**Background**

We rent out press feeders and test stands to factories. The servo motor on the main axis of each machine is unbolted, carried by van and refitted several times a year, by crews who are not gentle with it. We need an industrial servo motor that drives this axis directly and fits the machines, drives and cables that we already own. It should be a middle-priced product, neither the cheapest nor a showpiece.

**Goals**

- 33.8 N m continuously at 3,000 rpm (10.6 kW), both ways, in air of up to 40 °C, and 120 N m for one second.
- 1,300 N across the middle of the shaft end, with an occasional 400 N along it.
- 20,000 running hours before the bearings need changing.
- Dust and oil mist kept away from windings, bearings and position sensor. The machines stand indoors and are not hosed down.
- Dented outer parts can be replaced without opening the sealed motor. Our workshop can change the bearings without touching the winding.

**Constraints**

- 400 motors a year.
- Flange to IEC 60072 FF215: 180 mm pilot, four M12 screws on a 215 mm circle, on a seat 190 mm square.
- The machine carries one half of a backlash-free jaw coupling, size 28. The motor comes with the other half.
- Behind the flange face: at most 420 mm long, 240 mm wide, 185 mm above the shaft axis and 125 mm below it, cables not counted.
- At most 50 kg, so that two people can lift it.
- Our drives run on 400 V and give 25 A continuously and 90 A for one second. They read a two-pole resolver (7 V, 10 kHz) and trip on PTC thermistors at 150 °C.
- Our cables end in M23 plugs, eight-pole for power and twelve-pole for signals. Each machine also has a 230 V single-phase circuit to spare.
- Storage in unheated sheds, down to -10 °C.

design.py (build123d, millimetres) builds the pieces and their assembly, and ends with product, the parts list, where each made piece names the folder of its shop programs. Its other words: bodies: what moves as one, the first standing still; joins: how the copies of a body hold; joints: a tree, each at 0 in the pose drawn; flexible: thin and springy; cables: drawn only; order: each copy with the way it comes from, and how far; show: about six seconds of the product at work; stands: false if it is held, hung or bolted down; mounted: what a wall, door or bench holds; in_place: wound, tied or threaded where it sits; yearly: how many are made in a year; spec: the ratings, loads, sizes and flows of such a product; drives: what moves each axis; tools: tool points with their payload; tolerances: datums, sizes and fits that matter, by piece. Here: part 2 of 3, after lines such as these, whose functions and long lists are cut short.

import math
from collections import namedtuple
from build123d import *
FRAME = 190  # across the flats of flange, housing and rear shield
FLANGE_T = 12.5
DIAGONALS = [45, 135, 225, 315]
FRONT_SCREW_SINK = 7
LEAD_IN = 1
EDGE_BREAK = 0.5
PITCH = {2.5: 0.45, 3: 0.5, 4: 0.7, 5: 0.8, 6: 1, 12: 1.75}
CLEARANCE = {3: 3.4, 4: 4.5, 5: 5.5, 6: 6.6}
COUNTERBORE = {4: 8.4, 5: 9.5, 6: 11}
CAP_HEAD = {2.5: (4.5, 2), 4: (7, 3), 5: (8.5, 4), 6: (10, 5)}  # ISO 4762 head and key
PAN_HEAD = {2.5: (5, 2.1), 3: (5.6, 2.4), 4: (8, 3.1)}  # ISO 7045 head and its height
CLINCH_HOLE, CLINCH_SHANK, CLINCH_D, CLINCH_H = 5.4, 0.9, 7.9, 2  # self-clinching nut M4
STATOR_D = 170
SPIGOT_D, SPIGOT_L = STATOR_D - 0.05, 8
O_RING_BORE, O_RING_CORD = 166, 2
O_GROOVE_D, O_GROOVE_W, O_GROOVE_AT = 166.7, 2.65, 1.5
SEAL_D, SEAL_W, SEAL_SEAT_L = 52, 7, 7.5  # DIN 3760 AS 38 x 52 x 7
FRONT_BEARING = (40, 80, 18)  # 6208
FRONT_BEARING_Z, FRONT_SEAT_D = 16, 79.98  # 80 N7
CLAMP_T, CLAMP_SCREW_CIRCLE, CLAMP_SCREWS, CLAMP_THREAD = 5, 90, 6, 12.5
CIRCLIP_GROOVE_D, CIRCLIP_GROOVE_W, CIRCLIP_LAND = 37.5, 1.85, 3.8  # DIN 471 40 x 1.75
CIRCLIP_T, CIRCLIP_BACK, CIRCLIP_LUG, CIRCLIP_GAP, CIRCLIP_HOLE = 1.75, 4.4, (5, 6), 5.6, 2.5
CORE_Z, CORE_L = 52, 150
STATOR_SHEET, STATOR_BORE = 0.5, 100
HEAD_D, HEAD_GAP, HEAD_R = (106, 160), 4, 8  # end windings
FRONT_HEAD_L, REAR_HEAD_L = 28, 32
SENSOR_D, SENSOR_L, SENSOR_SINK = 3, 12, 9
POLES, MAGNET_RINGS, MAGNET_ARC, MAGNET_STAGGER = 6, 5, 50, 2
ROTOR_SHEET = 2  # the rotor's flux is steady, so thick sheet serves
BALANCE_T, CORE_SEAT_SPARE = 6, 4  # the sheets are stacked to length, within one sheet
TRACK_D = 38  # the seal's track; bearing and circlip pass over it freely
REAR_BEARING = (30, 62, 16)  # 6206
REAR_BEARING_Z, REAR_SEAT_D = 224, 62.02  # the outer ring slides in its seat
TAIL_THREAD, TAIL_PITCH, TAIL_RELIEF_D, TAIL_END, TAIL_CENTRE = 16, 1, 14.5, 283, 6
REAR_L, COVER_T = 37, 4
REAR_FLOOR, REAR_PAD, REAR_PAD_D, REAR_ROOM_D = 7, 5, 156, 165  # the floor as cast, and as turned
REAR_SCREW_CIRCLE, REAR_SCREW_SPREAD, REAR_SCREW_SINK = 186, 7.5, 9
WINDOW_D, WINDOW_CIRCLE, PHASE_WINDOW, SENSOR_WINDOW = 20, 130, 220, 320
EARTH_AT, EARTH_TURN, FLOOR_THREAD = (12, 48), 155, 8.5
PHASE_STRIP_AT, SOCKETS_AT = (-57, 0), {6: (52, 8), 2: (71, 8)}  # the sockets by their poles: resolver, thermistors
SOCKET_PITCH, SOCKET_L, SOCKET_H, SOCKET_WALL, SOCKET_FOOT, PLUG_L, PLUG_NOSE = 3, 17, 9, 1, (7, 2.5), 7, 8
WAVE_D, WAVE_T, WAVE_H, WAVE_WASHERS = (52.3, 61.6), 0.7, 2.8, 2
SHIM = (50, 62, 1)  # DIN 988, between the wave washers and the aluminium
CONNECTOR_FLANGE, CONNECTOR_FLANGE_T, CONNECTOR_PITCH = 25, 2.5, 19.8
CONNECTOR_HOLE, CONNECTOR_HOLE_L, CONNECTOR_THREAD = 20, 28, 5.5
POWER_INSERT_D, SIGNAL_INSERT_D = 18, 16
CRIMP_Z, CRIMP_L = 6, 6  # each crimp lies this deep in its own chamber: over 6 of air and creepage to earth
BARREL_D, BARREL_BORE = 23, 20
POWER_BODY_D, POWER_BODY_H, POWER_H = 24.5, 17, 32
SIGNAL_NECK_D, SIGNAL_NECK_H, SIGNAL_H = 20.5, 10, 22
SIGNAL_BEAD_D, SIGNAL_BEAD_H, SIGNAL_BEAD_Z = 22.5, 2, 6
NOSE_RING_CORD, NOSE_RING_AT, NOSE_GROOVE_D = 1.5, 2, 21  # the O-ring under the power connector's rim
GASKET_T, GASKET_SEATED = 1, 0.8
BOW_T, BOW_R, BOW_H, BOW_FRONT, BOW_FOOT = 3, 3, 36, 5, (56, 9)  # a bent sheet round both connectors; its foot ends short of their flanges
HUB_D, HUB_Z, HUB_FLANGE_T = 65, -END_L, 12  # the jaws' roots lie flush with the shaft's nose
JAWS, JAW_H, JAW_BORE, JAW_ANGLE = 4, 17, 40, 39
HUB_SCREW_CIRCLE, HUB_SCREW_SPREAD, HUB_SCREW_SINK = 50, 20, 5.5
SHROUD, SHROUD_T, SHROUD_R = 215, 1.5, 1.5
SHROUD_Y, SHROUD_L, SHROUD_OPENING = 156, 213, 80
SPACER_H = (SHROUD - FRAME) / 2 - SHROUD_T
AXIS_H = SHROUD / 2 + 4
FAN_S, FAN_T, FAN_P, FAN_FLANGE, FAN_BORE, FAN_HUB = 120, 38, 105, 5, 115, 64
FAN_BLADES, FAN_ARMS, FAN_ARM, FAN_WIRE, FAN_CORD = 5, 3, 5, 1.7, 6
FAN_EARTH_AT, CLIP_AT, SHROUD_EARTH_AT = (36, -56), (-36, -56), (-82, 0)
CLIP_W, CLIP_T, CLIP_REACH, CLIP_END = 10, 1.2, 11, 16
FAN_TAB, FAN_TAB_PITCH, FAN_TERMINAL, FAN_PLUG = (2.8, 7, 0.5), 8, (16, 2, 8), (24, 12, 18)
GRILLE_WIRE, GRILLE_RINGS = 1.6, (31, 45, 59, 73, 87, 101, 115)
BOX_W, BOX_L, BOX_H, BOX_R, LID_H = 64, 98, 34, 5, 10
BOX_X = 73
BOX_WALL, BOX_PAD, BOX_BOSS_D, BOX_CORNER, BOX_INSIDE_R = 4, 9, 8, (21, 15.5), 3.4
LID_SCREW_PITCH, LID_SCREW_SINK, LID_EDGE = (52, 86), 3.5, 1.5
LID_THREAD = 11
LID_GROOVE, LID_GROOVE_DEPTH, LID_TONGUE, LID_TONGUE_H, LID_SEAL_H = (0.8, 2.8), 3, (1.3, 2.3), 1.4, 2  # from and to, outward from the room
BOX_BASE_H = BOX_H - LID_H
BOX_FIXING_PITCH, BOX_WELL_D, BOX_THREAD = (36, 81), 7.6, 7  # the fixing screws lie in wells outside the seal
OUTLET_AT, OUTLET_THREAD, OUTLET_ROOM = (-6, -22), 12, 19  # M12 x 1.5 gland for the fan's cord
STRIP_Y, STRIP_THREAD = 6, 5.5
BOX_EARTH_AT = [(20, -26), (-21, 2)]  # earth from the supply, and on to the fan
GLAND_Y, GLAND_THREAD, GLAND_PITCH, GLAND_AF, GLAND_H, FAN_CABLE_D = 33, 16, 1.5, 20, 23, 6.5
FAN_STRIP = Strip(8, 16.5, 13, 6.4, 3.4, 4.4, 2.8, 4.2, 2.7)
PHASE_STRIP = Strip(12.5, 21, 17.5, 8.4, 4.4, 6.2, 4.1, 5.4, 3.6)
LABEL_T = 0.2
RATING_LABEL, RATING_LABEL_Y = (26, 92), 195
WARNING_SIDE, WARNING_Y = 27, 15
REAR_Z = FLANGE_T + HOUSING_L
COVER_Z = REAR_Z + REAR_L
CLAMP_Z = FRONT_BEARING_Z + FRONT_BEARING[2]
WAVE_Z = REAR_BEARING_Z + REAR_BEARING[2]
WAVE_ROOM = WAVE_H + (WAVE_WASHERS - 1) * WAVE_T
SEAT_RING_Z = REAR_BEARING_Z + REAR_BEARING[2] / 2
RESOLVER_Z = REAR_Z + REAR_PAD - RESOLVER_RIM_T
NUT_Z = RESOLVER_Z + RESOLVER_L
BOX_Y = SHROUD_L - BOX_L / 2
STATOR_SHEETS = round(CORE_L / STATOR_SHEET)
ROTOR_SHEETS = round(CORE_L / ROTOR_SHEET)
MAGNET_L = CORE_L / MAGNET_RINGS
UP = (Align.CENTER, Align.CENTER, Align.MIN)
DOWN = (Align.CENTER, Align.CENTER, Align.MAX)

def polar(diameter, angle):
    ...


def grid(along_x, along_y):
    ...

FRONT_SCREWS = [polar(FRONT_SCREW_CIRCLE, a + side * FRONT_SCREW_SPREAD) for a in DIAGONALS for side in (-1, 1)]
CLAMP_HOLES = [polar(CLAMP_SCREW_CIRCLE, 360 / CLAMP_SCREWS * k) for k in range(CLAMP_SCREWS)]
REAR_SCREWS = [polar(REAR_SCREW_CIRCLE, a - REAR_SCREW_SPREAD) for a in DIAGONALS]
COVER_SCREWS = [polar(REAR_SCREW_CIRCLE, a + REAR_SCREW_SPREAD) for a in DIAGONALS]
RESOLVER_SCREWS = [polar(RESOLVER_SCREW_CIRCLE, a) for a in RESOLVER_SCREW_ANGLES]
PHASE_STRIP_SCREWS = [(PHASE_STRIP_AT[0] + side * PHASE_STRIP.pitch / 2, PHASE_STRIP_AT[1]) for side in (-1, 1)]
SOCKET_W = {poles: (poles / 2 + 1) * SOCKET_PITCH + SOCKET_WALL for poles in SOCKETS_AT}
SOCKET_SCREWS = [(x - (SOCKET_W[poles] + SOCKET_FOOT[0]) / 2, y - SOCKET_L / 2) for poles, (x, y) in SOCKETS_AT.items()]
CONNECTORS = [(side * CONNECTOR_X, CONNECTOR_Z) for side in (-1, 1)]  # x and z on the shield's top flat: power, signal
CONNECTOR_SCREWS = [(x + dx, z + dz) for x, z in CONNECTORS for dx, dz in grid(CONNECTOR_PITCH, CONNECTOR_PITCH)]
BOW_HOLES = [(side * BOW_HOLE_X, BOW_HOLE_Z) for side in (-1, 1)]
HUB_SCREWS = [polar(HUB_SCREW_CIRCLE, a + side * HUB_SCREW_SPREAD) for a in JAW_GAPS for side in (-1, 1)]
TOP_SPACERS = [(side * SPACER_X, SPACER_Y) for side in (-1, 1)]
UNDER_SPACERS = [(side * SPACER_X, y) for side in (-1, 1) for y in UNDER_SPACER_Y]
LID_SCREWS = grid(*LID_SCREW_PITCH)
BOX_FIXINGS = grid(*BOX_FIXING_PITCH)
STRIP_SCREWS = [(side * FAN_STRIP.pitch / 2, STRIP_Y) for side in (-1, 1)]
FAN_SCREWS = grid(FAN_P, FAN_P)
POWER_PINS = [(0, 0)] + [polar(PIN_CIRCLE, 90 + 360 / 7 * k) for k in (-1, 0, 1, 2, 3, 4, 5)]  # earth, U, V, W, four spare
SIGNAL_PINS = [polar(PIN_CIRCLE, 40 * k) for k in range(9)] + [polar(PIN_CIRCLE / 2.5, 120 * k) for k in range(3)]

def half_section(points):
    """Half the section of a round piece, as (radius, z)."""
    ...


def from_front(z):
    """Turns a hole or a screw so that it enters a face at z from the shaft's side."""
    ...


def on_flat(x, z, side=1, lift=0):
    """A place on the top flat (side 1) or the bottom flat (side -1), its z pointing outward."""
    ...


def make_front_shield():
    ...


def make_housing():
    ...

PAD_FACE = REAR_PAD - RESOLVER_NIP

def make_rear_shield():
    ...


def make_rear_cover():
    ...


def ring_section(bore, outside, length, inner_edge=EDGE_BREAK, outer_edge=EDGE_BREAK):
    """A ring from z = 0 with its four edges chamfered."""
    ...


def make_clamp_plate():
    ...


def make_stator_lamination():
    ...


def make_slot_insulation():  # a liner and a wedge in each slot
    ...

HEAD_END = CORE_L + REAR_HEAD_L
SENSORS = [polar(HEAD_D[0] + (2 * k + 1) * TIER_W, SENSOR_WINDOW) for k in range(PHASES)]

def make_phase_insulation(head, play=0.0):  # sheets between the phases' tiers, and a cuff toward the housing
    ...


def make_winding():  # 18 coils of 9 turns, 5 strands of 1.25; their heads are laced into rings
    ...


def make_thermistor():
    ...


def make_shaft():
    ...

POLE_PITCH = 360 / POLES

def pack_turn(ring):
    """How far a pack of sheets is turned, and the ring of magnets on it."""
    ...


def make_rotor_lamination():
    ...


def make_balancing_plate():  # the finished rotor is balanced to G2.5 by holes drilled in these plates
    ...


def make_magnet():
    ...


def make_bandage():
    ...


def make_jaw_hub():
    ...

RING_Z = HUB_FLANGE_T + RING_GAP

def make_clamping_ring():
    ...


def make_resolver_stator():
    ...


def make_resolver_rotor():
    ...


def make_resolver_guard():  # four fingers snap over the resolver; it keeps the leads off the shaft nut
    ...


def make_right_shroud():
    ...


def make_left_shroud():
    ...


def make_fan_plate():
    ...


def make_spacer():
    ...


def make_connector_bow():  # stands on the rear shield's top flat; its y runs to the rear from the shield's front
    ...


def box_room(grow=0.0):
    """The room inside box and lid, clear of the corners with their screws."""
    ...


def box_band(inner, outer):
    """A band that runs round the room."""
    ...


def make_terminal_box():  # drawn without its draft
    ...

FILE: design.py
BOX_TAPS = [(4, LID_THREAD, BOX_BASE_H, LID_SCREWS), (4, BOX_THREAD, BOX_PAD, BOX_EARTH_AT), (2.5, STRIP_THREAD, BOX_PAD, STRIP_SCREWS), (OUTLET_THREAD, BOX_WALL, BOX_WALL, [OUTLET_AT])]


def make_box_lid():
    with BuildPart() as lid:
        with BuildSketch():
            RectangleRounded(BOX_W, BOX_L, BOX_R)
        extrude(amount=LID_H)
        fillet(lid.edges().group_by(Axis.Z)[-1], LID_EDGE)
        chamfer(lid.edges().group_by(Axis.Z)[0], EDGE_BREAK)  # the seam
        extrude(box_room(), amount=LID_H - BOX_WALL, mode=Mode.SUBTRACT)
        extrude(box_band(*LID_GROOVE), amount=LID_GROOVE_DEPTH, mode=Mode.SUBTRACT)
        with Locations(*[(x, y, LID_H) for x, y in LID_SCREWS]):
            CounterBoreHole(CLEARANCE[4] / 2, COUNTERBORE[4] / 2, LID_SCREW_SINK)
        with Locations((0, GLAND_Y)):
            Hole(GLAND_THREAD / 2)  # M16 x 1.5
    return lid.part


def make_lid_gasket():
    with BuildPart() as gasket:
        extrude(box_band(LID_GROOVE[0] + 0.1, LID_GROOVE[1] - 0.1), amount=LID_SEAL_H)
    return gasket.part


# ---------------------------------------------------------------- labels
def make_rating_label():
    with BuildPart() as label:
        with BuildSketch():
            RectangleRounded(*RATING_LABEL, 1.5)
        extrude(amount=LABEL_T)
    return label.part


def make_warning_label():
    with BuildPart() as label:
        with BuildSketch() as triangle:
            Triangle(a=WARNING_SIDE, b=WARNING_SIDE, c=WARNING_SIDE, align=(Align.CENTER, Align.MIN))
            fillet(triangle.vertices(), 1)
        extrude(amount=LABEL_T)
    return label.part


# ---------------------------------------------------------------- bought: bearings, seals, fasteners
BALLS = 9


def make_inner_ring(bore, outside, width):  # the balls are drawn on it, without their cage
    room = outside - bore
    with BuildPart() as ring:
        revolve(half_section(ring_section(bore, bore + 0.32 * room, width, 1, 0.2)), Axis.Z)
        with Locations((0, 0, width / 2)):
            Torus((bore + outside) / 4, 0.15 * room - 0.2, mode=Mode.SUBTRACT)
            with PolarLocations((bore + outside) / 4, BALLS, 10):
                Sphere(0.15 * room)
    return ring.part


def make_outer_ring(bore, outside, width):
    """With both shields, which lie below its faces."""
    room, r = outside - bore, outside / 2
    lip, land = bore / 2 + 0.16 * room + 0.05, r - 0.14 * room
    half = [(land, 1.6), (lip, 1.6), (lip, 0.6), (land, 0.6), (land, 0), (r - 1, 0), (r, 1)]
    with BuildPart() as ring:
        revolve(half_section(half + [(x, width - z) for x, z in half[::-1]]), Axis.Z)
        with Locations((0, 0, width / 2)):
            Torus((bore + outside) / 4, 0.15 * room + 0.02, mode=Mode.SUBTRACT)
    return ring.part


def make_shaft_seal():
    """Its back lies on z = 0 and its open side, with the main lip and its spring, at z = SEAL_W."""
    r, room, w = TRACK_D / 2, (SEAL_D - TRACK_D) / 2, SEAL_W
    case = [(0.97, 0), (1, 0.1), (1, 0.9), (0.93, 1), (0.8, 1), (0.76, 0.95), (0.76, 0.28)]
    lip = [(0.3, 0.28), (0.25, 0.42), (0.3, 0.56), (0.3, 0.76), (0.36, 0.8), (0.36, 0.88), (0.3, 0.95), (0.23, 0.95), (0, 0.72), (0.205, 0.28)]
    dust_lip = [(0.21, 0.18), (0, 0.1), (0, 0.04), (0.22, 0)]
    with BuildPart() as seal:
        with BuildSketch(Plane.XZ):
            Polygon(*[(r + a * room, b * w) for a, b in case], *[(r + a * w, b * w) for a, b in lip + dust_lip], align=None)
            with Locations((r + 0.34 * w, 0.66 * w)):
                Circle(0.07 * w)
        revolve(axis=Axis.Z)
    return seal.part


def make_circlip():
    inner, (lug_w, lug_h) = CIRCLIP_GROOVE_D / 2, CIRCLIP_LUG
    across = (CIRCLIP_GAP + lug_w) / 2
    down = math.sqrt((inner + lug_h - CIRCLIP_HOLE) ** 2 - across ** 2)
    with BuildPart() as circlip:
        with BuildSketch():
            with Locations((0, 0.2 * CIRCLIP_BACK)):
                Circle(inner + 0.8 * CIRCLIP_BACK)
            with Locations((-across, -inner), (across, -inner)):
                Rectangle(lug_w, 2 * lug_h)
            Circle(inner + lug_h, mode=Mode.INTERSECT)
            Circle(inner, mode=Mode.SUBTRACT)
            with Locations((0, -inner)):
                Rectangle(CIRCLIP_GAP, inner, mode=Mode.SUBTRACT)
            with Locations((-across, -down), (across, -down)):
                Circle(CIRCLIP_HOLE / 2, mode=Mode.SUBTRACT)
        extrude(amount=CIRCLIP_T)
    return circlip.part


def make_o_ring(bore):
    with BuildPart() as ring:
        Torus((bore + O_RING_CORD) / 2, O_RING_CORD / 2)
    return ring.part


def make_wave_washer():
    wave = (WAVE_H - WAVE_T) / 2
    rims = [Edge.make_spline([(*polar(d, a), wave + wave * math.cos(math.radians(3 * a))) for a in range(0, 360, 10)], periodic=True) for d in WAVE_D]
    with BuildPart() as washer:
        extrude(Face.make_surface_from_curves(*rims), amount=WAVE_T, dir=(0, 0, 1))
    return washer.part


def shank(d, length):
    return [(0, -length), (0.38 * d, -length), (d / 2, 0.12 * d - length), (d / 2, 0)]


def make_cap_screw(d, length):
    head, key = CAP_HEAD[d]
    with BuildPart() as screw:
        revolve(half_section(shank(d, length) + [(head / 2, 0), (head / 2, 0.9 * d), (0.45 * head, d), (0, d)]), Axis.Z)
        with BuildSketch(Plane.XY.offset(d)):
            RegularPolygon(key / 2, 6, major_radius=False)
        extrude(amount=-0.55 * d, mode=Mode.SUBTRACT)
    return screw.part


def make_pan_screw(d, length):
    head, high = PAN_HEAD[d]
    with BuildPart() as screw:
        revolve(half_section(shank(d, length) + [(head / 2, 0), (head / 2, high), (0, high)]), Axis.Z)
        fillet(screw.edges().group_by(Axis.Z)[-1], 0.55 * high)
        with BuildSketch(Plane.XY.offset(high)):
            Rectangle(0.55 * head, 0.22 * d)
            Rectangle(0.22 * d, 0.55 * head)
        extrude(amount=-0.55 * high, mode=Mode.SUBTRACT)
    return screw.part


def hexagon(across, z, height):
    with BuildPart() as prism:
        with Locations((0, 0, z)):
            Cylinder(0.578 * across, height, align=UP)
        chamfer(prism.edges().filter_by(GeomType.CIRCLE), 0.06 * across)
        with BuildSketch(Plane.XY.offset(z)):
            RegularPolygon(across / 2, 6, major_radius=False)
        extrude(amount=height, mode=Mode.INTERSECT)
    return prism.part


def make_nut(d, across, height):
    with BuildPart() as nut:
        add(hexagon(across, 0, height))
        Hole(d / 2)
    return nut.part


def make_clinch_nut():
    with BuildPart() as nut:
        Cylinder(CLINCH_D / 2, CLINCH_H, align=UP)
        Cylinder(CLINCH_HOLE / 2, CLINCH_SHANK, align=DOWN)
        Hole(4 / 2)
    return nut.part


CLAMP_WASHER, SPRING_WASHER = (4.3, 12, 1), (4.1, 7.6, 0.9)  # the spring washer is drawn pressed flat and without its split


def make_washer(bore, outside, thickness):
    with BuildPart() as washer:
        Cylinder(outside / 2, thickness, align=UP)
        Hole(bore / 2)
    return washer.part


# ---------------------------------------------------------------- bought: connectors, each standing on its gasket at z = 0
def connector_flange(bore):
    with BuildSketch() as flange:
        RectangleRounded(CONNECTOR_FLANGE, CONNECTOR_FLANGE, (CONNECTOR_FLANGE - CONNECTOR_PITCH) / 2)
        Circle(bore / 2, mode=Mode.SUBTRACT)
        with Locations(*grid(CONNECTOR_PITCH, CONNECTOR_PITCH)):
            Circle(2.7 / 2, mode=Mode.SUBTRACT)
    return flange.sketch


def make_connector_gasket():
    with BuildPart() as gasket:
        extrude(connector_flange(CONNECTOR_HOLE), amount=GASKET_T)
    return gasket.part


def make_connector_base(body, height, bore):
    with BuildPart() as base:
        Cylinder(body / 2, height, align=UP)
        chamfer(base.edges().group_by(Axis.Z)[-1], EDGE_BREAK)
        with Locations(*grid(CONNECTOR_PITCH, CONNECTOR_PITCH)):  # flutes for the screw heads
            Cylinder(CAP_HEAD[2.5][0] / 2 + 0.2, height, align=UP, mode=Mode.SUBTRACT)
        extrude(connector_flange(bore), amount=CONNECTOR_FLANGE_T)
        Hole(bore / 2)
    return base.part


def make_signal_base():
    with BuildPart() as base:
        add(make_connector_base(SIGNAL_NECK_D, SIGNAL_NECK_H, SIGNAL_INSERT_D))
        revolve(half_section([(r, SIGNAL_BEAD_Z + z) for r, z in ring_section(SIGNAL_INSERT_D + 1, SIGNAL_BEAD_D, SIGNAL_BEAD_H)]), Axis.Z)
    return base.part


def make_connector_barrel(start, end, neck):
    """The M23 x 1 sleeve that the plug's nut screws on."""
    r, bore = BARREL_D / 2, BARREL_BORE / 2
    outside = [(r - 1.5, start), (r - 1.5, start + 1), (r, start + 1.5), (r, end - 3.5), (r - 0.5, end - 3), (r - 0.5, end - 0.3), (r - 0.8, end)]
    with BuildPart() as barrel:
        revolve(half_section([(neck / 2, start)] + outside + [(bore - 0.3, end), (bore - 0.3, start + 3), (neck / 2, start + 3)]), Axis.Z)
    return barrel.part


def make_nose_ring():
    with BuildPart() as ring:
        with Locations((0, 0, POWER_H - NOSE_RING_AT)):
            Torus((NOSE_GROOVE_D + NOSE_RING_CORD) / 2, NOSE_RING_CORD / 2)
    return ring.part


def make_power_barrel():
    with BuildPart() as barrel:
        add(make_connector_barrel(POWER_BODY_H, POWER_H, POWER_INSERT_D))
        with BuildSketch(Plane.XY.offset(POWER_H - NOSE_RING_AT)):
            Circle(BARREL_D / 2)
            Circle(NOSE_GROOVE_D / 2, mode=Mode.SUBTRACT)
        extrude(amount=2 / 3 * NOSE_RING_CORD, both=True, mode=Mode.SUBTRACT)
    return barrel.part


def make_connector_insert(start, end, neck, pins):
    r = BARREL_BORE / 2 - 0.32
    with BuildPart() as insert:
        revolve(half_section([(0, 0), (neck / 2 - 0.02, 0), (neck / 2 - 0.02, start + 3), (r, start + 3), (r, end - 0.8), (r - 0.8, end - 0.8), (r - 0.8, end - 8), (0, end - 8)]), Axis.Z)
        with Locations((0, 0.8 - r, end - 8)):  # key
            Box(1.6, 1.6, 7, align=UP)
        for x, y, d in pins:
            with Locations((x, y)):
                Hole(d / 2)
                Cylinder(CHAMBER[d] / 2, CRIMP_Z + CRIMP_L, align=UP, mode=Mode.SUBTRACT)
    return insert.part


def make_connector_pins(end, pins):
    with BuildPart() as contacts:
        for x, y, d in pins:
            with Locations((x, y, CRIMP_Z)):
                Cylinder(d / 2, end - CRIMP_Z - (1.5 if d > 1 else 4), align=UP)
                Cylinder(CHAMBER[d] / 2 - 0.1, CRIMP_L, align=UP)
    return contacts.part


CHAMBER = {2: 3.6, 1: 1.8}  # by the contact's diameter; the lead's insulation enters it
POWER_CONTACTS = [(x, y, 2 if k < 4 else 1) for k, (x, y) in enumerate(POWER_PINS)]
SIGNAL_CONTACTS = [(x, y, 1) for x, y in SIGNAL_PINS]
WIRE_HOLE, WIRE_HOLE_L = 1.4, 4


def socket_ways(poles):
    """The x and z of the contacts, in two rows."""
    return [((k // 2 - (poles / 2 - 1) / 2) * SOCKET_PITCH, SOCKET_H / 2 + (k % 2 - 0.5) * SOCKET_PITCH) for k in range(poles)]


def plug_nose(poles, play):
    """The section of a plug's nose; one corner is cut off as its key."""
    with BuildSketch() as nose:
        with Locations((0, SOCKET_H / 2)):
            Rectangle(SOCKET_W[poles] - 2 * (SOCKET_WALL + play), SOCKET_H - 2 * (SOCKET_WALL + play))
        chamfer(nose.vertices().group_by(Axis.Y)[0].sort_by(Axis.X)[0], 1)
    return nose.sketch


def make_socket(poles):  # open toward -y, on a foot for one screw
    w, (foot_w, foot_t) = SOCKET_W[poles], SOCKET_FOOT
    with BuildPart() as socket:
        Box(w, SOCKET_L, SOCKET_H, align=(Align.CENTER, Align.MIN, Align.MIN))
        with Locations(((w + foot_w) / 2, SOCKET_L / 2)):
            Box(foot_w, foot_w, foot_t, align=UP)
            Hole(CLEARANCE[3] / 2)
        with Locations((0, 2, SOCKET_H)):  # catch for the plug's latch
            Box(2, 2, 0.8, align=UP)
        with BuildSketch(Plane.XZ):
            add(plug_nose(poles, 0))
        extrude(amount=-PLUG_NOSE, mode=Mode.SUBTRACT)
        with BuildSketch(Plane.XZ.offset(-SOCKET_L)):
            with Locations(*socket_ways(poles)):
                Circle(WIRE_HOLE / 2)
        extrude(amount=WIRE_HOLE_L, mode=Mode.SUBTRACT)
    return socket.part


def make_plug(poles):
    latch = [(-PLUG_L, 0), (2 - PLUG_L, 0), (2 - PLUG_L, 1), (3.05, 1), (3.05, 0.1), (4, 0.1), (5.5, 1.2), (5.5, 2), (-PLUG_L, 2)]
    with BuildPart() as plug:
        with Locations((0, 0, EDGE_BREAK)):
            Box(SOCKET_W[poles], PLUG_L, SOCKET_H - EDGE_BREAK, align=(Align.CENTER, Align.MAX, Align.MIN))
        with BuildSketch(Plane.XZ):
            add(plug_nose(poles, 0.05))
        extrude(amount=-PLUG_NOSE)
        with BuildSketch(Plane.YZ):
            Polygon(*[(y, SOCKET_H + z) for y, z in latch], align=None)
        extrude(amount=SOCKET_PITCH / 2, both=True)
        with BuildSketch(Plane.XZ.offset(PLUG_L)):
            with Locations(*socket_ways(poles)):
                Circle(WIRE_HOLE / 2)
        extrude(amount=-WIRE_HOLE_L, mode=Mode.SUBTRACT)
    return plug.part


def make_ring_terminal(ring, thickness, barrel, length):
    """An M4 crimp lug; the wire leaves along +x."""
    with BuildPart() as terminal:
        with BuildSketch():
            Circle(ring / 2)
            Rectangle(ring - 1, 0.8 * barrel, align=(Align.MIN, Align.CENTER))
            Circle(4.3 / 2, mode=Mode.SUBTRACT)
        extrude(amount=thickness)
        with BuildSketch(Plane.YZ.offset(ring - 2)):
            with Locations((0, barrel / 2)):
                Circle(barrel / 2)
                Circle(barrel / 2 - thickness, mode=Mode.SUBTRACT)
        extrude(amount=length)
    return terminal.part


MOTOR_LUG, BOX_LUG = (9.5, 1, 5.6, 6.2), (8, 0.75, 3.3, 4.8)


# ---------------------------------------------------------------- bought: fan (it blows toward -z), grilles, gland, terminal strip
def make_fan_frame():
    with BuildPart() as frame:
        with BuildSketch(Plane.XY, Plane.XY.offset(FAN_T - FAN_FLANGE)):
            RectangleRounded(FAN_S, FAN_S, (FAN_S - FAN_P) * 0.42)
        extrude(amount=FAN_FLANGE)
        Cylinder(FAN_S / 2 - 0.2, FAN_T, align=UP)
        Hole(FAN_BORE / 2)
        Cylinder(FAN_HUB / 2, FAN_ARM, align=UP)
        with PolarLocations((FAN_BORE + FAN_HUB) / 4, FAN_ARMS, -90):
            Box((FAN_BORE - FAN_HUB) / 2 + 1.5, 2 * FAN_WIRE + 1.4, FAN_ARM, align=UP)
        with Locations(*FAN_SCREWS):
            Hole(4 / 2)  # M4 in both flanges
        with Locations(FAN_EARTH_AT, CLIP_AT):  # M4 for the earth leads and the cord's clip
            Cylinder(4 / 2, FAN_FLANGE, align=UP, mode=Mode.SUBTRACT)
        with Locations((0, -FAN_S / 2 + 0.8)):  # the terminal's seat
            Box(*FAN_TERMINAL, align=(Align.CENTER, Align.MAX, Align.MIN), mode=Mode.SUBTRACT)
    return frame.part


def make_fan_rotor():
    low, high = FAN_ARM + 0.4, FAN_T - 0.5
    tall, tip = high - low - 0.8, FAN_BORE / 2 - 1.5
    with BuildPart() as blade:
        for r, lean in ((FAN_HUB / 2 - 0.6, 48), (tip + 2, 28)):
            c, s = math.cos(math.radians(lean)), math.sin(math.radians(lean))
            half = tall / s / 2 * 0.94
            with BuildSketch(Plane((r, 0, (low + high) / 2), (0, c, s), (1, 0, 0))):
                with BuildLine():
                    ThreePointArc((-half, 0), (0, half * 0.14 + 1.3), (half, 0))
                    ThreePointArc((half, 0), (0, half * 0.14), (-half, 0))
                make_face()
        loft()
        with Locations((0, 0, low)):
            Cylinder(tip, high - low, align=UP, mode=Mode.INTERSECT)
    with BuildPart() as rotor:
        with Locations((0, 0, low)):
            Cylinder(FAN_HUB / 2, high - low, align=UP)
        fillet(rotor.edges().group_by(Axis.Z)[-1], 2.5)
        with PolarLocations(0, FAN_BLADES):
            add(blade.part)
    return rotor.part


TERMINAL_FACE = -FAN_S / 2 + 0.8 - FAN_TERMINAL[1]
FAN_TABS = [(side * FAN_TAB_PITCH / 2, TERMINAL_FACE - FAN_TAB[1] / 2, FAN_TERMINAL[2] / 2) for side in (-1, 1)]
CORD_Y, CORD_Z = CLIP_AT[1] - CLIP_REACH, -FAN_CORD / 2 - CLIP_T  # the cord runs along x, in front of the fan


def make_fan_terminal():  # two tabs on an insulator; the motor's wires lie inside a strut
    with BuildPart() as terminal:
        with Locations((0, TERMINAL_FACE)):
            Box(*FAN_TERMINAL, align=(Align.CENTER, Align.MIN, Align.MIN))
        with Locations(*FAN_TABS):
            Box(*FAN_TAB)
    return terminal.part


def make_fan_plug():  # moulded on the cord; it covers both tabs, and the earth core leaves at its far end
    length, depth, height = FAN_PLUG
    with BuildPart() as plug:
        with Locations((0, TERMINAL_FACE, FAN_TERMINAL[2] + 1)):
            Box(*FAN_PLUG, align=(Align.CENTER, Align.MAX, Align.MAX))
        fillet(plug.edges().filter_by(Axis.Y), 2)
        with Locations(*FAN_TABS):
            Box(*FAN_TAB, mode=Mode.SUBTRACT)
        with Locations(Location((0, CORD_Y, CORD_Z), (0, 90, 0))):
            Cylinder(FAN_CORD / 2, length, align=DOWN, mode=Mode.SUBTRACT)
            Cylinder(FAN_CORD / 2 - 0.8, length, mode=Mode.SUBTRACT)
    return plug.part


def make_cord_clip():  # the cord runs along y above x = 0
    with BuildPart() as clip:
        with BuildSketch(Plane.XZ):
            Rectangle(CLIP_END, 2 * CLIP_T, align=(Align.MIN, Align.MIN))
            with Locations((0, FAN_CORD / 2 + CLIP_T)):
                Circle(FAN_CORD / 2 + CLIP_T)
                Circle(FAN_CORD / 2, mode=Mode.SUBTRACT)
        extrude(amount=CLIP_W / 2, both=True)
        fillet(clip.edges().filter_by(Axis.Z).group_by(Axis.X)[-1], 0.4 * CLIP_W)
        with Locations((CLIP_REACH, 0)):
            Hole(CLEARANCE[4] / 2)
    return clip.part


def make_finger_guard():  # rings of wire on four arms with eyes
    with BuildPart() as guard:
        with BuildSketch():
            for angle in DIAGONALS[:2]:
                Rectangle(math.hypot(FAN_P, FAN_P), GRILLE_WIRE, rotation=angle)
            with Locations(*FAN_SCREWS):
                Circle(CLEARANCE[4] / 2 + 2)
                Circle(CLEARANCE[4] / 2, mode=Mode.SUBTRACT)
        extrude(amount=GRILLE_WIRE)
        with Locations((0, 0, 1.25 * GRILLE_WIRE)):
            for d in GRILLE_RINGS:
                Torus(d / 2, GRILLE_WIRE / 2)
    return guard.part


GLAND_NECK, GLAND_SEAL, GLAND_HEX, GLAND_STUD = 17.5, 13.5, 3.5, 6


def make_gland_body():
    r = GLAND_THREAD / 2
    with BuildPart() as body:
        add(hexagon(GLAND_AF, 0, GLAND_HEX))
        revolve(half_section([(0, -GLAND_STUD), (r - 0.7, -GLAND_STUD), (r, 0.7 - GLAND_STUD), (r, 0.5), (GLAND_NECK / 2, 0.5), (GLAND_NECK / 2, 0.66 * GLAND_H), (0, 0.66 * GLAND_H)]), Axis.Z)
        Hole(GLAND_SEAL / 2 - 1)
        with Locations((0, 0, GLAND_HEX)):
            Cylinder(GLAND_SEAL / 2, GLAND_H, align=UP, mode=Mode.SUBTRACT)
    return body.part


def make_gland_seal():
    r, bore = GLAND_SEAL / 2 - 0.05, FAN_CABLE_D / 2
    with BuildPart() as seal:
        revolve(half_section([(r - 1, GLAND_HEX), (r, GLAND_HEX), (r, GLAND_H - 5), (r - 1.5, GLAND_H - 1.5), (bore, GLAND_H - 1.5), (bore, GLAND_H - 8), (r - 1, GLAND_H - 12)]), Axis.Z)
    return seal.part


def make_gland_nut():
    low = 10
    with BuildPart() as nut:
        with Locations((0, 0, low)):
            Cylinder(GLAND_AF / 2 - 0.3, GLAND_H - low, align=UP)
        fillet(nut.edges().group_by(Axis.Z)[-1], 4)
        add(hexagon(GLAND_AF, low, 4))
        inside = [(GLAND_NECK / 2 + 0.05, low), (GLAND_NECK / 2 + 0.05, 0.67 * GLAND_H), (GLAND_SEAL / 2, GLAND_H - 5), (GLAND_SEAL / 2 - 1.5, GLAND_H - 1.5), (GLAND_SEAL / 2 - 1.5, GLAND_H)]
        revolve(half_section([(0, low)] + inside + [(0, GLAND_H)]), Axis.Z, mode=Mode.SUBTRACT)
    return nut.part


def make_strip_housing(strip):
    clamps = [(k * strip.pitch, side * strip.screw_y) for k in (-1, 0, 1) for side in (-1, 1)]
    with BuildPart() as housing:
        Box(3 * strip.pitch - 3, 2 * strip.hole, strip.seat, align=UP)
        with GridLocations(strip.pitch, 1, 3, 1):
            Box(strip.pitch - 1, strip.width, strip.seat, align=UP)
        with Locations(*clamps):
            Cylinder(0.38 * strip.pitch, strip.height, align=UP)
        with GridLocations(strip.pitch, 1, 2, 1):
            Hole(strip.hole / 2)
        with Locations(*[Location((k * strip.pitch, 0, strip.axis), (90, 0, 0)) for k in (-1, 0, 1)]):
            Cylinder(strip.tube / 2 + 0.03, strip.width, mode=Mode.SUBTRACT)
        with Locations(*[(x, y, strip.axis) for x, y in clamps]):
            Cylinder(0.49 * strip.tube, strip.height, align=UP, mode=Mode.SUBTRACT)
    return housing.part


def make_strip_clamp(strip):  # a brass tube along y with its two screws
    shank_l, head_h = strip.height / 2, 0.4 * strip.tube
    with BuildPart() as clamp:
        Cylinder(strip.tube / 2, strip.width - 4, rotation=(90, 0, 0))
        with GridLocations(1, 2 * strip.screw_y, 1, 2):
            Cylinder(0.28 * strip.tube, shank_l, align=UP)
            with Locations((0, 0, shank_l)):
                Cylinder(0.45 * strip.tube, head_h, align=UP)
            with Locations((0, 0, shank_l + head_h)):
                Box(strip.tube, 0.8, head_h, mode=Mode.SUBTRACT)
        Cylinder(strip.bore / 2, strip.width, rotation=(90, 0, 0), mode=Mode.SUBTRACT)
    return clamp.part


OUTLET_STUD, OUTLET_H = 8, 22


def make_fan_gland():  # M12 x 1.5, closed on the fan's cord
    r = OUTLET_THREAD / 2
    with BuildPart() as gland:
        revolve(half_section([(0, -OUTLET_STUD), (r, -OUTLET_STUD), (r, 5.5), (8.35, 5.5), (8.35, 16), (r, OUTLET_H), (0, OUTLET_H)]), Axis.Z)
        add(hexagon(15, 0, 3.5))
        Hole(FAN_CORD / 2)
    return gland.part


# ---------------------------------------------------------------- places
MOTOR = Plane((0, 0, AXIS_H), x_dir=(-1, 0, 0), z_dir=(0, 1, 0)).location
HOOD = Location((0, SHROUD_Y, AXIS_H))
BOX = HOOD * Location((BOX_X, BOX_Y, SHROUD / 2))
LID = BOX * Location((0, 0, BOX_H - LID_H))
GLAND = LID * Location((0, GLAND_Y, LID_H), (0, 0, 15))
STRIP = BOX * Location((0, STRIP_Y, BOX_PAD))
FAN_PLATE_Z = SHROUD_Y + SHROUD_L - SHROUD_T
FAN_Z = FAN_PLATE_Z - FAN_T


def at(z, x=0, y=0, turn=0):
    return MOTOR * Location((x, y, z), (0, 0, turn))


def facing_front(z, x=0, y=0):
    return MOTOR * from_front(z)(x, y)


HUB = at(HUB_Z, turn=JAW_ANGLE)
FAN = at(FAN_Z, turn=-90)
POWER, SIGNAL = (at(REAR_Z) * on_flat(x, z, lift=GASKET_SEATED) for x, z in CONNECTORS)
UNDER_BASE = Location((0, 0, -GASKET_SEATED))
FLOOR = at(REAR_Z + PAD_FACE)
MOTOR_EARTH = FLOOR * Location(EARTH_AT, EARTH_TURN)
PHASE_TERMINAL = FLOOR * Location(PHASE_STRIP_AT)
SOCKETS = {poles: FLOOR * Location(spot, 180) for poles, spot in SOCKETS_AT.items()}
BOX_EARTHS = [BOX * Location((x, y, BOX_PAD), (0, 0, turn)) for (x, y), turn in zip(BOX_EARTH_AT, (90, -90))]
SHROUD_EARTH = facing_front(FAN_PLATE_Z, *SHROUD_EARTH_AT) * Rot(0, 0, 90)
FAN_EARTHS = [FAN * from_front(-k * BOX_LUG[1])(*FAN_EARTH_AT) * Rot(0, 0, turn) for k, turn in enumerate((60, 150))]
CLIP = FAN * from_front(0)(CLIP_AT[0], CORD_Y) * Rot(0, 0, -90)
ON_LUG = Location((0, 0, BOX_LUG[1]))
ON_WASHER = Location((0, 0, SPRING_WASHER[2]))
OUTLET = BOX * from_front(0)(*OUTLET_AT)
SHEET_PLACES = [CORE_Z + k * STATOR_SHEET for k in range(STATOR_SHEETS)]
MAGNET_PLACES = [(ring, pack_turn(ring) + POLE_PITCH * pole) for ring in range(MAGNET_RINGS) for pole in range(POLES)]
O_RING_Z = O_GROOVE_AT + O_GROOVE_W / 2
SPIGOT_LAND_Z = (O_GROOVE_AT + O_GROOVE_W + SPIGOT_L - LEAD_IN) / 2

if __name__ == "__main__":
    stator_lamination, rotor_lamination, magnet = make_stator_lamination(), make_rotor_lamination(), make_magnet()
    balancing_plate, o_ring, wave_washer, spacer = make_balancing_plate(), make_o_ring(O_RING_BORE), make_wave_washer(), make_spacer()
    finger_guard, connector_gasket, thermistor = make_finger_guard(), make_connector_gasket(), make_thermistor()
    strip_clamp, phase_clamp = make_strip_clamp(FAN_STRIP), make_strip_clamp(PHASE_STRIP)
    clinch_nut, clamp_washer, spring_washer, earth_lug = make_clinch_nut(), make_washer(*CLAMP_WASHER), make_washer(*SPRING_WASHER), make_ring_terminal(*BOX_LUG)
    cap = {size: make_cap_screw(*size) for size in ((6, 20), (6, 40), (5, 25), (5, 16), (5, 12), (4, 20), (4, 10), (4, 8), (2.5, 8))}
    pan = {size: make_pan_screw(*size) for size in ((4, 16), (4, 8), (3, 16), (3, 8), (2.5, 10))}
    assembly = Compound(children=[
        at(FLANGE_T) * make_housing(),  # Housing-1
        at(0) * make_front_shield(),  # Front shield-1
        at(REAR_Z) * make_rear_shield(),  # Rear shield-1
        at(COVER_Z) * make_rear_cover(),  # Rear cover-1
        *[at(z) * o_ring for z in (FLANGE_T + O_RING_Z, REAR_Z - O_RING_Z, COVER_Z - O_RING_Z)],  # O-ring
        *[facing_front(FRONT_SCREW_SINK, x, y) * cap[6, 20] for x, y in FRONT_SCREWS],  # Front shield screw
        *[at(COVER_Z - REAR_SCREW_SINK, x, y) * cap[6, 40] for x, y in REAR_SCREWS],  # Rear shield screw
        *[at(COVER_Z + COVER_T, x, y) * cap[5, 12] for x, y in COVER_SCREWS],  # Cover screw
        *[at(z) * stator_lamination for z in SHEET_PLACES],  # Stator lamination
        at(CORE_Z) * make_slot_insulation(),  # Slot insulation-1
        at(CORE_Z) * make_winding(),  # Stator winding-1
        at(CORE_Z - FRONT_HEAD_L) * make_phase_insulation(FRONT_HEAD_L),  # Front phase insulation-1
        at(CORE_Z + CORE_L + HEAD_GAP) * make_phase_insulation(REAR_HEAD_L),  # Rear phase insulation-1
        *[at(CORE_Z + HEAD_END - SENSOR_SINK, x, y) * thermistor for x, y in SENSORS],  # Thermistor
        at(0) * make_shaft(),  # Shaft-1
        *[at(z) * balancing_plate for z in (CORE_Z - BALANCE_T, CORE_Z + CORE_L)],  # Balancing plate
        *[at(CORE_Z + k * ROTOR_SHEET, turn=pack_turn(k * MAGNET_RINGS // ROTOR_SHEETS)) * rotor_lamination for k in range(ROTOR_SHEETS)],  # Rotor lamination
        *[at(CORE_Z + ring * MAGNET_L + 0.05, turn=angle - MAGNET_ARC / 2) * magnet for ring, angle in MAGNET_PLACES],  # Magnet
        at(CORE_Z + 0.5) * make_bandage(),  # Bandage-1
        at(FRONT_BEARING_Z) * make_inner_ring(*FRONT_BEARING),  # Front bearing inner ring-1
        at(FRONT_BEARING_Z) * make_outer_ring(*FRONT_BEARING),  # Front bearing outer ring-1
        at(FRONT_BEARING_Z - CIRCLIP_T) * make_circlip(),  # Shaft circlip-1
        at(CLAMP_Z) * make_clamp_plate(),  # Clamp plate-1
        *[at(CLAMP_Z + CLAMP_T, x, y) * cap[5, 16] for x, y in CLAMP_HOLES],  # Clamp plate screw

        facing_front(SEAL_SEAT_L) * make_shaft_seal(),  # Shaft seal-1
        at(REAR_BEARING_Z) * make_inner_ring(*REAR_BEARING),  # Rear bearing inner ring-1
        at(REAR_BEARING_Z) * make_outer_ring(*REAR_BEARING),  # Rear bearing outer ring-1
        at(SEAT_RING_Z) * make_o_ring(REAR_BEARING[1]),  # Bearing O-ring-1
        *[at(WAVE_Z + k * WAVE_T) * wave_washer for k in range(WAVE_WASHERS)],  # Wave washer
        at(WAVE_Z + WAVE_ROOM) * make_washer(*SHIM),  # Shim ring-1
        at(RESOLVER_Z) * make_resolver_rotor(),  # Resolver rotor-1
        at(RESOLVER_Z) * make_resolver_stator(),  # Resolver stator-1
        at(NUT_Z) * make_nut(TAIL_THREAD, 24, 8),  # Resolver nut-1
        *[at(REAR_Z + REAR_PAD, x, y) * clamp_washer for x, y in RESOLVER_SCREWS],  # Resolver clamp
        *[at(REAR_Z + REAR_PAD + CLAMP_WASHER[2], x, y) * cap[4, 8] for x, y in RESOLVER_SCREWS],  # Resolver screw
        at(NUT_Z) * make_resolver_guard(),  # Resolver guard-1
        MOTOR_EARTH * make_ring_terminal(*MOTOR_LUG),  # Motor earth lug-1
        MOTOR_EARTH * Location((0, 0, MOTOR_LUG[1])) * ON_WASHER * cap[4, 8],  # Motor earth screw-1
        PHASE_TERMINAL * make_strip_housing(PHASE_STRIP),  # Phase terminal housing-1
        *[PHASE_TERMINAL * Location((k * PHASE_STRIP.pitch, 0, PHASE_STRIP.axis)) * phase_clamp for k in (-1, 0, 1)],  # Phase terminal clamp
        *[FLOOR * Location((x, y, PHASE_STRIP.seat)) * pan[3, 16] for x, y in PHASE_STRIP_SCREWS],  # Phase terminal screw
        SOCKETS[6] * make_socket(6),  # Resolver socket-1
        SOCKETS[6] * make_plug(6),  # Resolver plug-1
        SOCKETS[2] * make_socket(2),  # Thermistor socket-1
        SOCKETS[2] * make_plug(2),  # Thermistor plug-1
        *[FLOOR * Location((x, y, SOCKET_FOOT[1])) * pan[3, 8] for x, y in SOCKET_SCREWS],  # Socket screw
        POWER * UNDER_BASE * connector_gasket,  # Power connector gasket-1
        POWER * make_connector_base(POWER_BODY_D, POWER_BODY_H, POWER_INSERT_D),  # Power connector base-1
        POWER * make_power_barrel(),  # Power connector barrel-1
        POWER * make_nose_ring(),  # Power connector ring-1
        POWER * make_connector_insert(POWER_BODY_H, POWER_H, POWER_INSERT_D, POWER_CONTACTS),  # Power connector insert-1
        POWER * make_connector_pins(POWER_H, POWER_CONTACTS),  # Power connector pins-1
        SIGNAL * UNDER_BASE * connector_gasket,  # Signal connector gasket-1
        SIGNAL * make_signal_base(),  # Signal connector base-1
        SIGNAL * make_connector_barrel(SIGNAL_NECK_H, SIGNAL_H, SIGNAL_INSERT_D),  # Signal connector barrel-1
        SIGNAL * make_connector_insert(SIGNAL_NECK_H, SIGNAL_H, SIGNAL_INSERT_D, SIGNAL_CONTACTS),  # Signal connector insert-1
        SIGNAL * make_connector_pins(SIGNAL_H, SIGNAL_CONTACTS),  # Signal connector pins-1
        *[at(REAR_Z) * on_flat(x, z, lift=GASKET_SEATED + CONNECTOR_FLANGE_T) * cap[2.5, 8] for x, z in CONNECTOR_SCREWS],  # Connector screw
        Location((0, REAR_Z, AXIS_H + FRAME / 2)) * make_connector_bow(),  # Connector bow-1
        *[at(REAR_Z) * on_flat(x, z, lift=BOW_T) * cap[4, 8] for x, z in BOW_HOLES],  # Bow screw
        HUB * make_jaw_hub(),  # Jaw hub-1
        HUB * Location((0, 0, RING_Z)) * make_clamping_ring(),  # Clamping ring-1
        *[HUB * from_front(HUB_SCREW_SINK)(x, y) * cap[5, 25] for x, y in HUB_SCREWS],  # Hub screw
        Location((0, RATING_LABEL_Y, AXIS_H + FRAME / 2)) * make_rating_label(),  # Rating label-1
        Location((0, WARNING_Y, AXIS_H + FRAME / 2)) * make_warning_label(),  # Warning label-1
        HOOD * make_right_shroud(),  # Right shroud-1
        HOOD * make_left_shroud(),  # Left shroud-1
        at(FAN_PLATE_Z) * make_fan_plate(),  # Fan plate-1
        *[at(SHROUD_Y) * on_flat(-x, y, side) * spacer for side, spots in ((1, TOP_SPACERS), (-1, UNDER_SPACERS)) for x, y in spots],  # Shroud spacer
        *[at(SHROUD_Y) * on_flat(-x, y, side, SPACER_H + SHROUD_T) * cap[4, 20] for side, spots in ((1, TOP_SPACERS), (-1, UNDER_SPACERS)) for x, y in spots],  # Shroud screw
        FAN * make_fan_frame(),  # Fan frame-1
        FAN * make_fan_rotor(),  # Fan rotor-1
        FAN * make_fan_terminal(),  # Fan terminal-1
        FAN * make_fan_plug(),  # Fan plug-1
        CLIP * make_cord_clip(),  # Cord clip-1
        CLIP * Location((CLIP_REACH, 0, 2 * CLIP_T)) * pan[4, 8],  # Clip screw-1
        *[place * finger_guard for place in (facing_front(FAN_Z), at(FAN_PLATE_Z + SHROUD_T))],  # Finger guard
        *[place * cap[4, 8] for x, y in FAN_SCREWS for place in (facing_front(FAN_Z - GRILLE_WIRE, x, y), at(FAN_PLATE_Z + SHROUD_T + GRILLE_WIRE, x, y))],  # Fan screw
        *[place * clinch_nut for place in (*[BOX * from_front(-SHROUD_T)(x, y) for x, y in BOX_FIXINGS], at(FAN_PLATE_Z + SHROUD_T, *SHROUD_EARTH_AT))],  # Clinch nut
        BOX * make_terminal_box(),  # Terminal box-1
        OUTLET * make_fan_gland(),  # Fan gland-1
        *[BOX * Location((x, y, BOX_WALL)) * cap[4, 10] for x, y in BOX_FIXINGS],  # Box screw
        STRIP * make_strip_housing(FAN_STRIP),  # Terminal strip housing-1
        *[STRIP * Location((k * FAN_STRIP.pitch, 0, FAN_STRIP.axis)) * strip_clamp for k in (-1, 0, 1)],  # Terminal strip clamp
        *[BOX * Location((x, y, BOX_PAD + FAN_STRIP.seat)) * pan[2.5, 10] for x, y in STRIP_SCREWS],  # Strip screw
        *[place * earth_lug for place in (*BOX_EARTHS, SHROUD_EARTH, *FAN_EARTHS)],  # Earth lug
        *[place * spring_washer for place in (*[lug * ON_LUG for lug in (*BOX_EARTHS, SHROUD_EARTH, FAN_EARTHS[1])], MOTOR_EARTH * Location((0, 0, MOTOR_LUG[1])))],  # Spring washer
        *[place * ON_LUG * ON_WASHER * pan[4, 8] for place in BOX_EARTHS],  # Box earth screw
        SHROUD_EARTH * ON_LUG * ON_WASHER * cap[4, 8],  # Shroud earth screw-1
        FAN_EARTHS[1] * ON_LUG * ON_WASHER * pan[4, 8],  # Fan earth screw-1
        LID * Location((0, 0, LID_GROOVE_DEPTH - LID_SEAL_H)) * make_lid_gasket(),  # Lid gasket-1
        LID * make_box_lid(),  # Box lid-1
        *[LID * Location((x, y, LID_H - LID_SCREW_SINK)) * pan[4, 16] for x, y in LID_SCREWS],  # Lid screw
        GLAND * make_gland_body(),  # Gland body-1
        GLAND * make_gland_seal(),  # Gland seal-1
        GLAND * make_gland_nut(),  # Gland nut-1
    ])


def copies(piece, count):
    return [f"{piece}-{k + 1}" for k in range(count)]


def made(name, material, finish, **more):
    return {name: {"folder": name.lower().replace(" ", "_"), "material": material, "finish": finish, **more}}


def unit(bought, parts):
    return {name: {"bought": bought, "material": material, "finish": finish, "grams": grams} for name, (material, finish, grams) in parts.items()}


def lead(d, colour, *points):
    """A cable through (place, point, direction), each in the coordinates of its place."""
    way = [["frame", tuple((place * Location(point)).position), tuple((place * Location(direction)).position - place.position)] for place, point, direction in points]
    return {"d": d, "finish": f"{colour} plastic", "through": way}


def at_lug(place, way):
    """A lead's points out of an earth lug's barrel (way 1) or into it (way -1)."""
    return [(place, (BOX_LUG[0] + along, 0, BOX_LUG[2] / 2), (way, 0, 0)) for along in (0, 4)][::way]


def in_supply_cable(x, y):
    """Points along the fan's supply cable and down through the lid's gland, at x and y from its middle."""
    return [(LID, (x - 9, y + GLAND_Y - 3, LID_H + GLAND_H + 30), (0.5, 0.15, -1)), *[(LID, (x, y + GLAND_Y, LID_H + z), (0, 0, -1)) for z in (GLAND_H, -3)]]


def in_fan_cord(across, along):
    """Points down through the floor's gland, through the clip and into the fan's plug, this far from the cord's middle."""
    return [*[(OUTLET, (across, -along, z), (0, 0, 1)) for z in (-OUTLET_STUD, OUTLET_H)],
            *[(FAN, (x, CORD_Y - across, CORD_Z + along), (1, 0, 0)) for x in (CLIP_AT[0] - CLIP_W / 2, -FAN_PLUG[0] / 2 + 2)]]


def at_strip(place, strip, pole, side, way):
    """A lead's points in a terminal strip's pole on that side, out of it (way 1) or into it (way -1)."""
    return [(place, (pole * strip.pitch, side * (strip.width / 2 + along), strip.axis), (0, side * way, 0)) for along in (-3, 1)][::way]


def into_socket(poles, k):
    x, z = socket_ways(poles)[k]
    return [(SOCKETS[poles], (x, SOCKET_L + y, z), (0, -1, 0)) for y in (2, -WIRE_HOLE_L)]


def into_contact(connector, x, y):
    return [(connector, (x, y, z), (0, 0, 1)) for z in (PIN_HOLE_END, CRIMP_Z)]


def plug_to_contact(poles, k, pin):
    x, z = socket_ways(poles)[k]
    return [*[(SOCKETS[poles], (x, y - PLUG_L, z), (0, -1, 0)) for y in (WIRE_HOLE_L, -2)], *into_contact(SIGNAL, *SIGNAL_PINS[pin])]


def on_sensor(k, side, way):
    """Where a lead leaves a thermistor (way 1) or enters it (way -1), on its inner or outer side."""
    (x, y), (dx, dy) = SENSORS[k], polar(1.4 * side, SENSOR_WINDOW)
    return MOTOR, (x + dx, y + dy, WINDING_END + SENSOR_L - SENSOR_SINK), (0, 0, way)


def tapped(d, length, top, spots, pitch=None):
    """The threads of a bought part, from z = top downward."""
    return [{"male": False, "d": d, "pitch": pitch or PITCH[d], "from": [x, y, top], "to": [x, y, top - length]} for x, y in spots]


def put(names, way=None, travel=None):
    names = [names] if isinstance(names, str) else names
    return {"put": names, "from": way, "travel": travel} if way else {"put": names}


FRONT, REAR, ABOVE, BELOW = [0, -1, 0], [0, 1, 0], [0, 0, 1], [0, 0, -1]
STATOR_STACK, ROTOR_STACK, MAGNETS = copies("Stator lamination", STATOR_SHEETS), copies("Rotor lamination", ROTOR_SHEETS), copies("Magnet", POLES * MAGNET_RINGS)
HEAD_INSULATION = ["Front phase insulation-1", "Rear phase insulation-1"]
CONNECTOR_PARTS = ("gasket", "base", "barrel", "insert", "pins")
BLACK = "#2b2b2d paint"
WINDING_END = CORE_Z + HEAD_END
PIN_HOLE_END = -FRAME / 2 + STATOR_D / 2 - 8
PHASE_COLOURS, RESOLVER_COLOURS = ("black", "brown", "grey"), ("red", "black", "yellow", "blue", "white", "orange")
CORES = [polar(1.2 * FAN_WIRE, angle) for angle in (90, 210, 330)]  # live, neutral and earth in the fan's cord

product = {
    "name": "Fan-cooled servo motor, 190 mm flange, 33.8 N m at 3000 rpm",
    "yearly": 400,
    "pieces": {
        **made("Housing", "aluminium 6063-T6", BLACK, inside="aluminium"),
        **made("Front shield", "aluminium A356", "aluminium"),
        **made("Rear shield", "aluminium A356", BLACK),
        **made("Rear cover", "aluminium 6061-T6", BLACK),
        **made("Clamp plate", "alloy steel 42CrMo4", "steel"),
        **made("Stator lamination", "electrical steel M400-50A", "steel"),
        **made("Shaft", "steel C45", "steel", threads=[{"male": True, "d": TAIL_THREAD, "pitch": TAIL_PITCH, "from": [0, 0, NUT_Z], "to": [0, 0, TAIL_END]}]),
        **made("Rotor lamination", "steel DC01", "steel"),
        **made("Balancing plate", "aluminium 6061-T6", "aluminium"),
        **made("Resolver guard", "PA6", "black plastic"),
        **made("Right shroud", "steel DC01", BLACK),
        **made("Left shroud", "steel DC01", BLACK),
        **made("Fan plate", "steel DC01", BLACK),
        **made("Shroud spacer", "mild steel S235", BLACK),
        **made("Connector bow", "steel DC01", BLACK),
        **made("Rating label", "PET", "white plastic"),
        **made("Warning label", "PET", "#e8c21e plastic"),
        **unit("enamelled copper wire 1.25 mm, class H, wound three-phase in star for 400 V 22.5 A and impregnated", {"Stator winding": ("copper", "copper", 5000)}),
        **unit("aramid slot liners 0.25 mm and wedges, class F, set of 36", {"Slot insulation": ("aramid paper", "#e6dcb4 plastic", 110)}),
        **unit("aramid phase insulation 0.25 mm, class F, set for the front end winding", {"Front phase insulation": ("aramid paper", "#e6dcb4 plastic", 7)}),
        **unit("aramid phase insulation 0.25 mm, class F, set for the rear end winding", {"Rear phase insulation": ("aramid paper", "#e6dcb4 plastic", 8)}),
        **unit("PTC thermistor DIN 44082, 150 C, one bead of a triple set, with leads", {"Thermistor": ("ceramic in shrink sleeve", "blue plastic", 0.2)}),
        **unit("NdFeB arc magnet N38UH, R49 x R45 x 30, 50 degrees, nickel-plated", {"Magnet": ("neodymium magnet", "nickel", 37)}),
        **unit("resin-impregnated glass banding tape 0.2 x 20, two layers", {"Bandage": ("glass fibre", "#cdbf86 plastic", 35)}),
        **unit("deep-groove ball bearing 6208-2Z C3, 40 x 80 x 18, greased for life with polyurea grease for 160 C", {"Front bearing inner ring": ("bearing steel", "steel", 180), "Front bearing outer ring": ("bearing steel", "steel", 190)}),
        **unit("deep-groove ball bearing 6206-2Z C3, 30 x 62 x 16, greased for life with polyurea grease for 160 C", {"Rear bearing inner ring": ("bearing steel", "steel", 95), "Rear bearing outer ring": ("bearing steel", "steel", 105)}),
        **unit("wave spring washer for bearing 6206, 61.6 x 52.3 x 0.7, 120 N", {"Wave washer": ("spring steel", "bright steel", 4.6)}),
        **unit("shim ring 50 x 62 x 1, steel, DIN 988", {"Shim ring": ("steel", "steel", 8.3)}),
        "Shaft circlip": {"bought": "shaft circlip DIN 471 40 x 1.75, groove 37.5 x 1.85", "material": "spring steel", "finish": "blackened spring steel", "grams": 6, "flexible": True},
        **unit("backlash-free jaw coupling hub with clamping ring, size 28, bore 32 H7, 160 N m, balanced", {
            "Jaw hub": ("aluminium", "#a39f78 anodised aluminium", 118), "Clamping ring": ("steel", "bright steel", 308)}),
        **unit("die-cast aluminium enclosure 98 x 64 x 34, IP66, powder coated, with lid and seal, tapped for two glands", {
            "Terminal box": ("die-cast aluminium", BLACK, 165), "Box lid": ("die-cast aluminium", BLACK, 90), "Lid gasket": ("rubber CR", "black rubber", 1.4)}),
        **unit("spring lock washer M4, DIN 127 B, 4.1 x 7.6 x 0.9", {"Spring washer": ("zinc steel", "zinc steel", 0.2)}),
        **unit("rotary shaft seal 38 x 52 x 7, type AS, FKM, greased between its lips", {"Shaft seal": ("rubber FKM", "black rubber", 12)}),
        "O-ring": {"bought": f"ORING {O_RING_BORE}x{O_RING_CORD}", "material": "rubber FKM", "finish": "black rubber"},
        "Bearing O-ring": {"bought": f"ORING {REAR_BEARING[1]}x{O_RING_CORD}", "material": "rubber FKM", "finish": "black rubber"},
        **unit("frameless resolver size 21, 2 poles, 7 V 10 kHz, ratio 0.5, bore 17", {"Resolver stator": ("steel and copper", "stainless steel", 170), "Resolver rotor": ("steel and copper", "copper", 80)}),
        **unit("large or penny washer ISO7093 M4, 12 x 1, zinc steel", {"Resolver clamp": ("mild steel", "zinc steel", 0.8)}),
        **unit("M23 power connector, straight flange receptacle, 8 pins, 630 V 30 A, IP67", {
            "Power connector gasket": ("rubber FKM", "black rubber", 0.7), "Power connector base": ("zinc", BLACK, 32), "Power connector barrel": ("brass", "nickel-plated", 17),
            "Power connector ring": ("rubber FKM", "black rubber", 0.2), "Power connector insert": ("PBT-GF30 V0", "#6a2018 plastic", 9), "Power connector pins": ("brass", "gold", 4)}),
        **unit("M23 signal connector, straight flange receptacle, 12 pins, 160 V 7 A, IP67", {
            "Signal connector gasket": ("rubber FKM", "black rubber", 0.7), "Signal connector base": ("zinc", BLACK, 13), "Signal connector barrel": ("brass", "nickel-plated", 14),
            "Signal connector insert": ("PBT", "#e2d8b4 plastic", 5), "Signal connector pins": ("brass", "gold", 2)}),
        **unit("three-way steatite screw terminal strip for 6 mm2, 450 V 41 A, 200 C", {"Phase terminal housing": ("ceramic steatite", "white ceramic", 17), "Phase terminal clamp": ("brass", "nickel-plated", 3.5)}),
        **unit("keyed latching wire connector, 6 poles, 3 mm pitch, 5 A, 125 C", {"Resolver socket": ("pa66 with brass contacts", "white plastic", 1.8), "Resolver plug": ("pa66 with brass contacts", "white plastic", 1.5)}),
        **unit("keyed latching wire connector, 2 poles, 3 mm pitch, 5 A, 125 C", {"Thermistor socket": ("pa66 with brass contacts", "white plastic", 1), "Thermistor plug": ("pa66 with brass contacts", "white plastic", 0.8)}),
        **unit("bare crimp ring terminal M4, 4-6 mm2", {"Motor earth lug": ("copper, tinned", "tin", 1.5)}),
        **unit("bare crimp ring terminal M4, 0.5-1.5 mm2", {"Earth lug": ("copper, tinned", "tin", 0.6)}),
        **unit("axial fan with impedance-protected shaded-pole motor, 120 x 120 x 38, 230 V 20 W, 2700 rpm, 160 m3/h, tapped flanges, with its plug cord", {
            "Fan frame": ("die-cast aluminium", "black paint", 341), "Fan rotor": ("steel hub with pa6 blades", "dark grey plastic", 209),
            "Fan terminal": ("pa6 with brass tabs", "black plastic", 0.5), "Fan plug": ("pvc with brass contacts", "black plastic", 6)}),
        **unit("nylon P-clip 6 mm, 10 wide, M4, black", {"Cord clip": ("pa6", "black plastic", 0.65)}),
        **unit("wire finger guard for 120 mm fans", {"Finger guard": ("steel wire", "chrome", 32)}),
        "Fan gland": {"bought": "GLAND M12"},
        **unit("three-way screw terminal strip for 2.5 mm2, 450 V 24 A", {"Terminal strip housing": ("pa6", "white plastic", 2.6), "Terminal strip clamp": ("brass", "brass", 1.3)}),
        **unit("brass cable gland M16 x 1.5, 20 across flats, cable 4.5 to 10 mm, IP68", {"Gland body": ("brass", "nickel-plated", 20), "Gland seal": ("rubber", "black rubber", 1.3), "Gland nut": ("brass", "nickel-plated", 12)}),
        # Thread locker secures the resolver's nut and every screw that has no spring washer.
        "Front shield screw": {"bought": "ISO4762 M6x20", "finish": "blackened steel"},
        "Rear shield screw": {"bought": "ISO4762 M6x40"},
        "Cover screw": {"bought": "ISO4762 M5x12"},
        "Clamp plate screw": {"bought": "ISO4762 M5x16"},
        "Hub screw": {"bought": "ISO4762 M5x25", "finish": "blackened steel"},
        "Resolver nut": {"bought": "ISO4035 M16x1"},
        "Resolver screw": {"bought": "ISO4762 M4x8"},
        "Motor earth screw": {"bought": "ISO4762 M4x8", "finish": "zinc steel"},
        "Connector screw": {"bought": "ISO4762 M2.5x8"},
        "Bow screw": {"bought": "ISO4762 M4x8", "finish": "zinc steel"},
        "Shroud screw": {"bought": "ISO4762 M4x20", "finish": "zinc steel"},
        "Phase terminal screw": {"bought": "ISO7045 M3x16"},
        "Socket screw": {"bought": "ISO7045 M3x8"},
        "Fan screw": {"bought": "ISO4762 M4x8", "finish": "zinc steel"},
        "Clip screw": {"bought": "ISO7045 M4x8"},
        "Fan earth screw": {"bought": "ISO7045 M4x8"},
        "Shroud earth screw": {"bought": "ISO4762 M4x8", "finish": "zinc steel"},
        "Clinch nut": {"bought": "CLINCH M4"},
        "Box screw": {"bought": "ISO4762 M4x10", "finish": "zinc steel"},
        "Strip screw": {"bought": "ISO7045 M2.5x10"},
        "Box earth screw": {"bought": "ISO7045 M4x8"},
        "Lid screw": {"bought": "ISO7045 M4x16", "finish": "stainless steel"},
    },
    "bodies": {
        "frame": ["Housing-1"],
        "rotor": ["Shaft-1", *copies("Balancing plate", 2), *ROTOR_STACK, *MAGNETS, "Bandage-1", "Front bearing inner ring-1", "Rear bearing inner ring-1", "Shaft circlip-1",
                  "Resolver rotor-1", "Resolver nut-1", "Jaw hub-1", "Clamping ring-1", *copies("Hub screw", len(HUB_SCREWS))],
        "fan": ["Fan rotor-1"],
    },
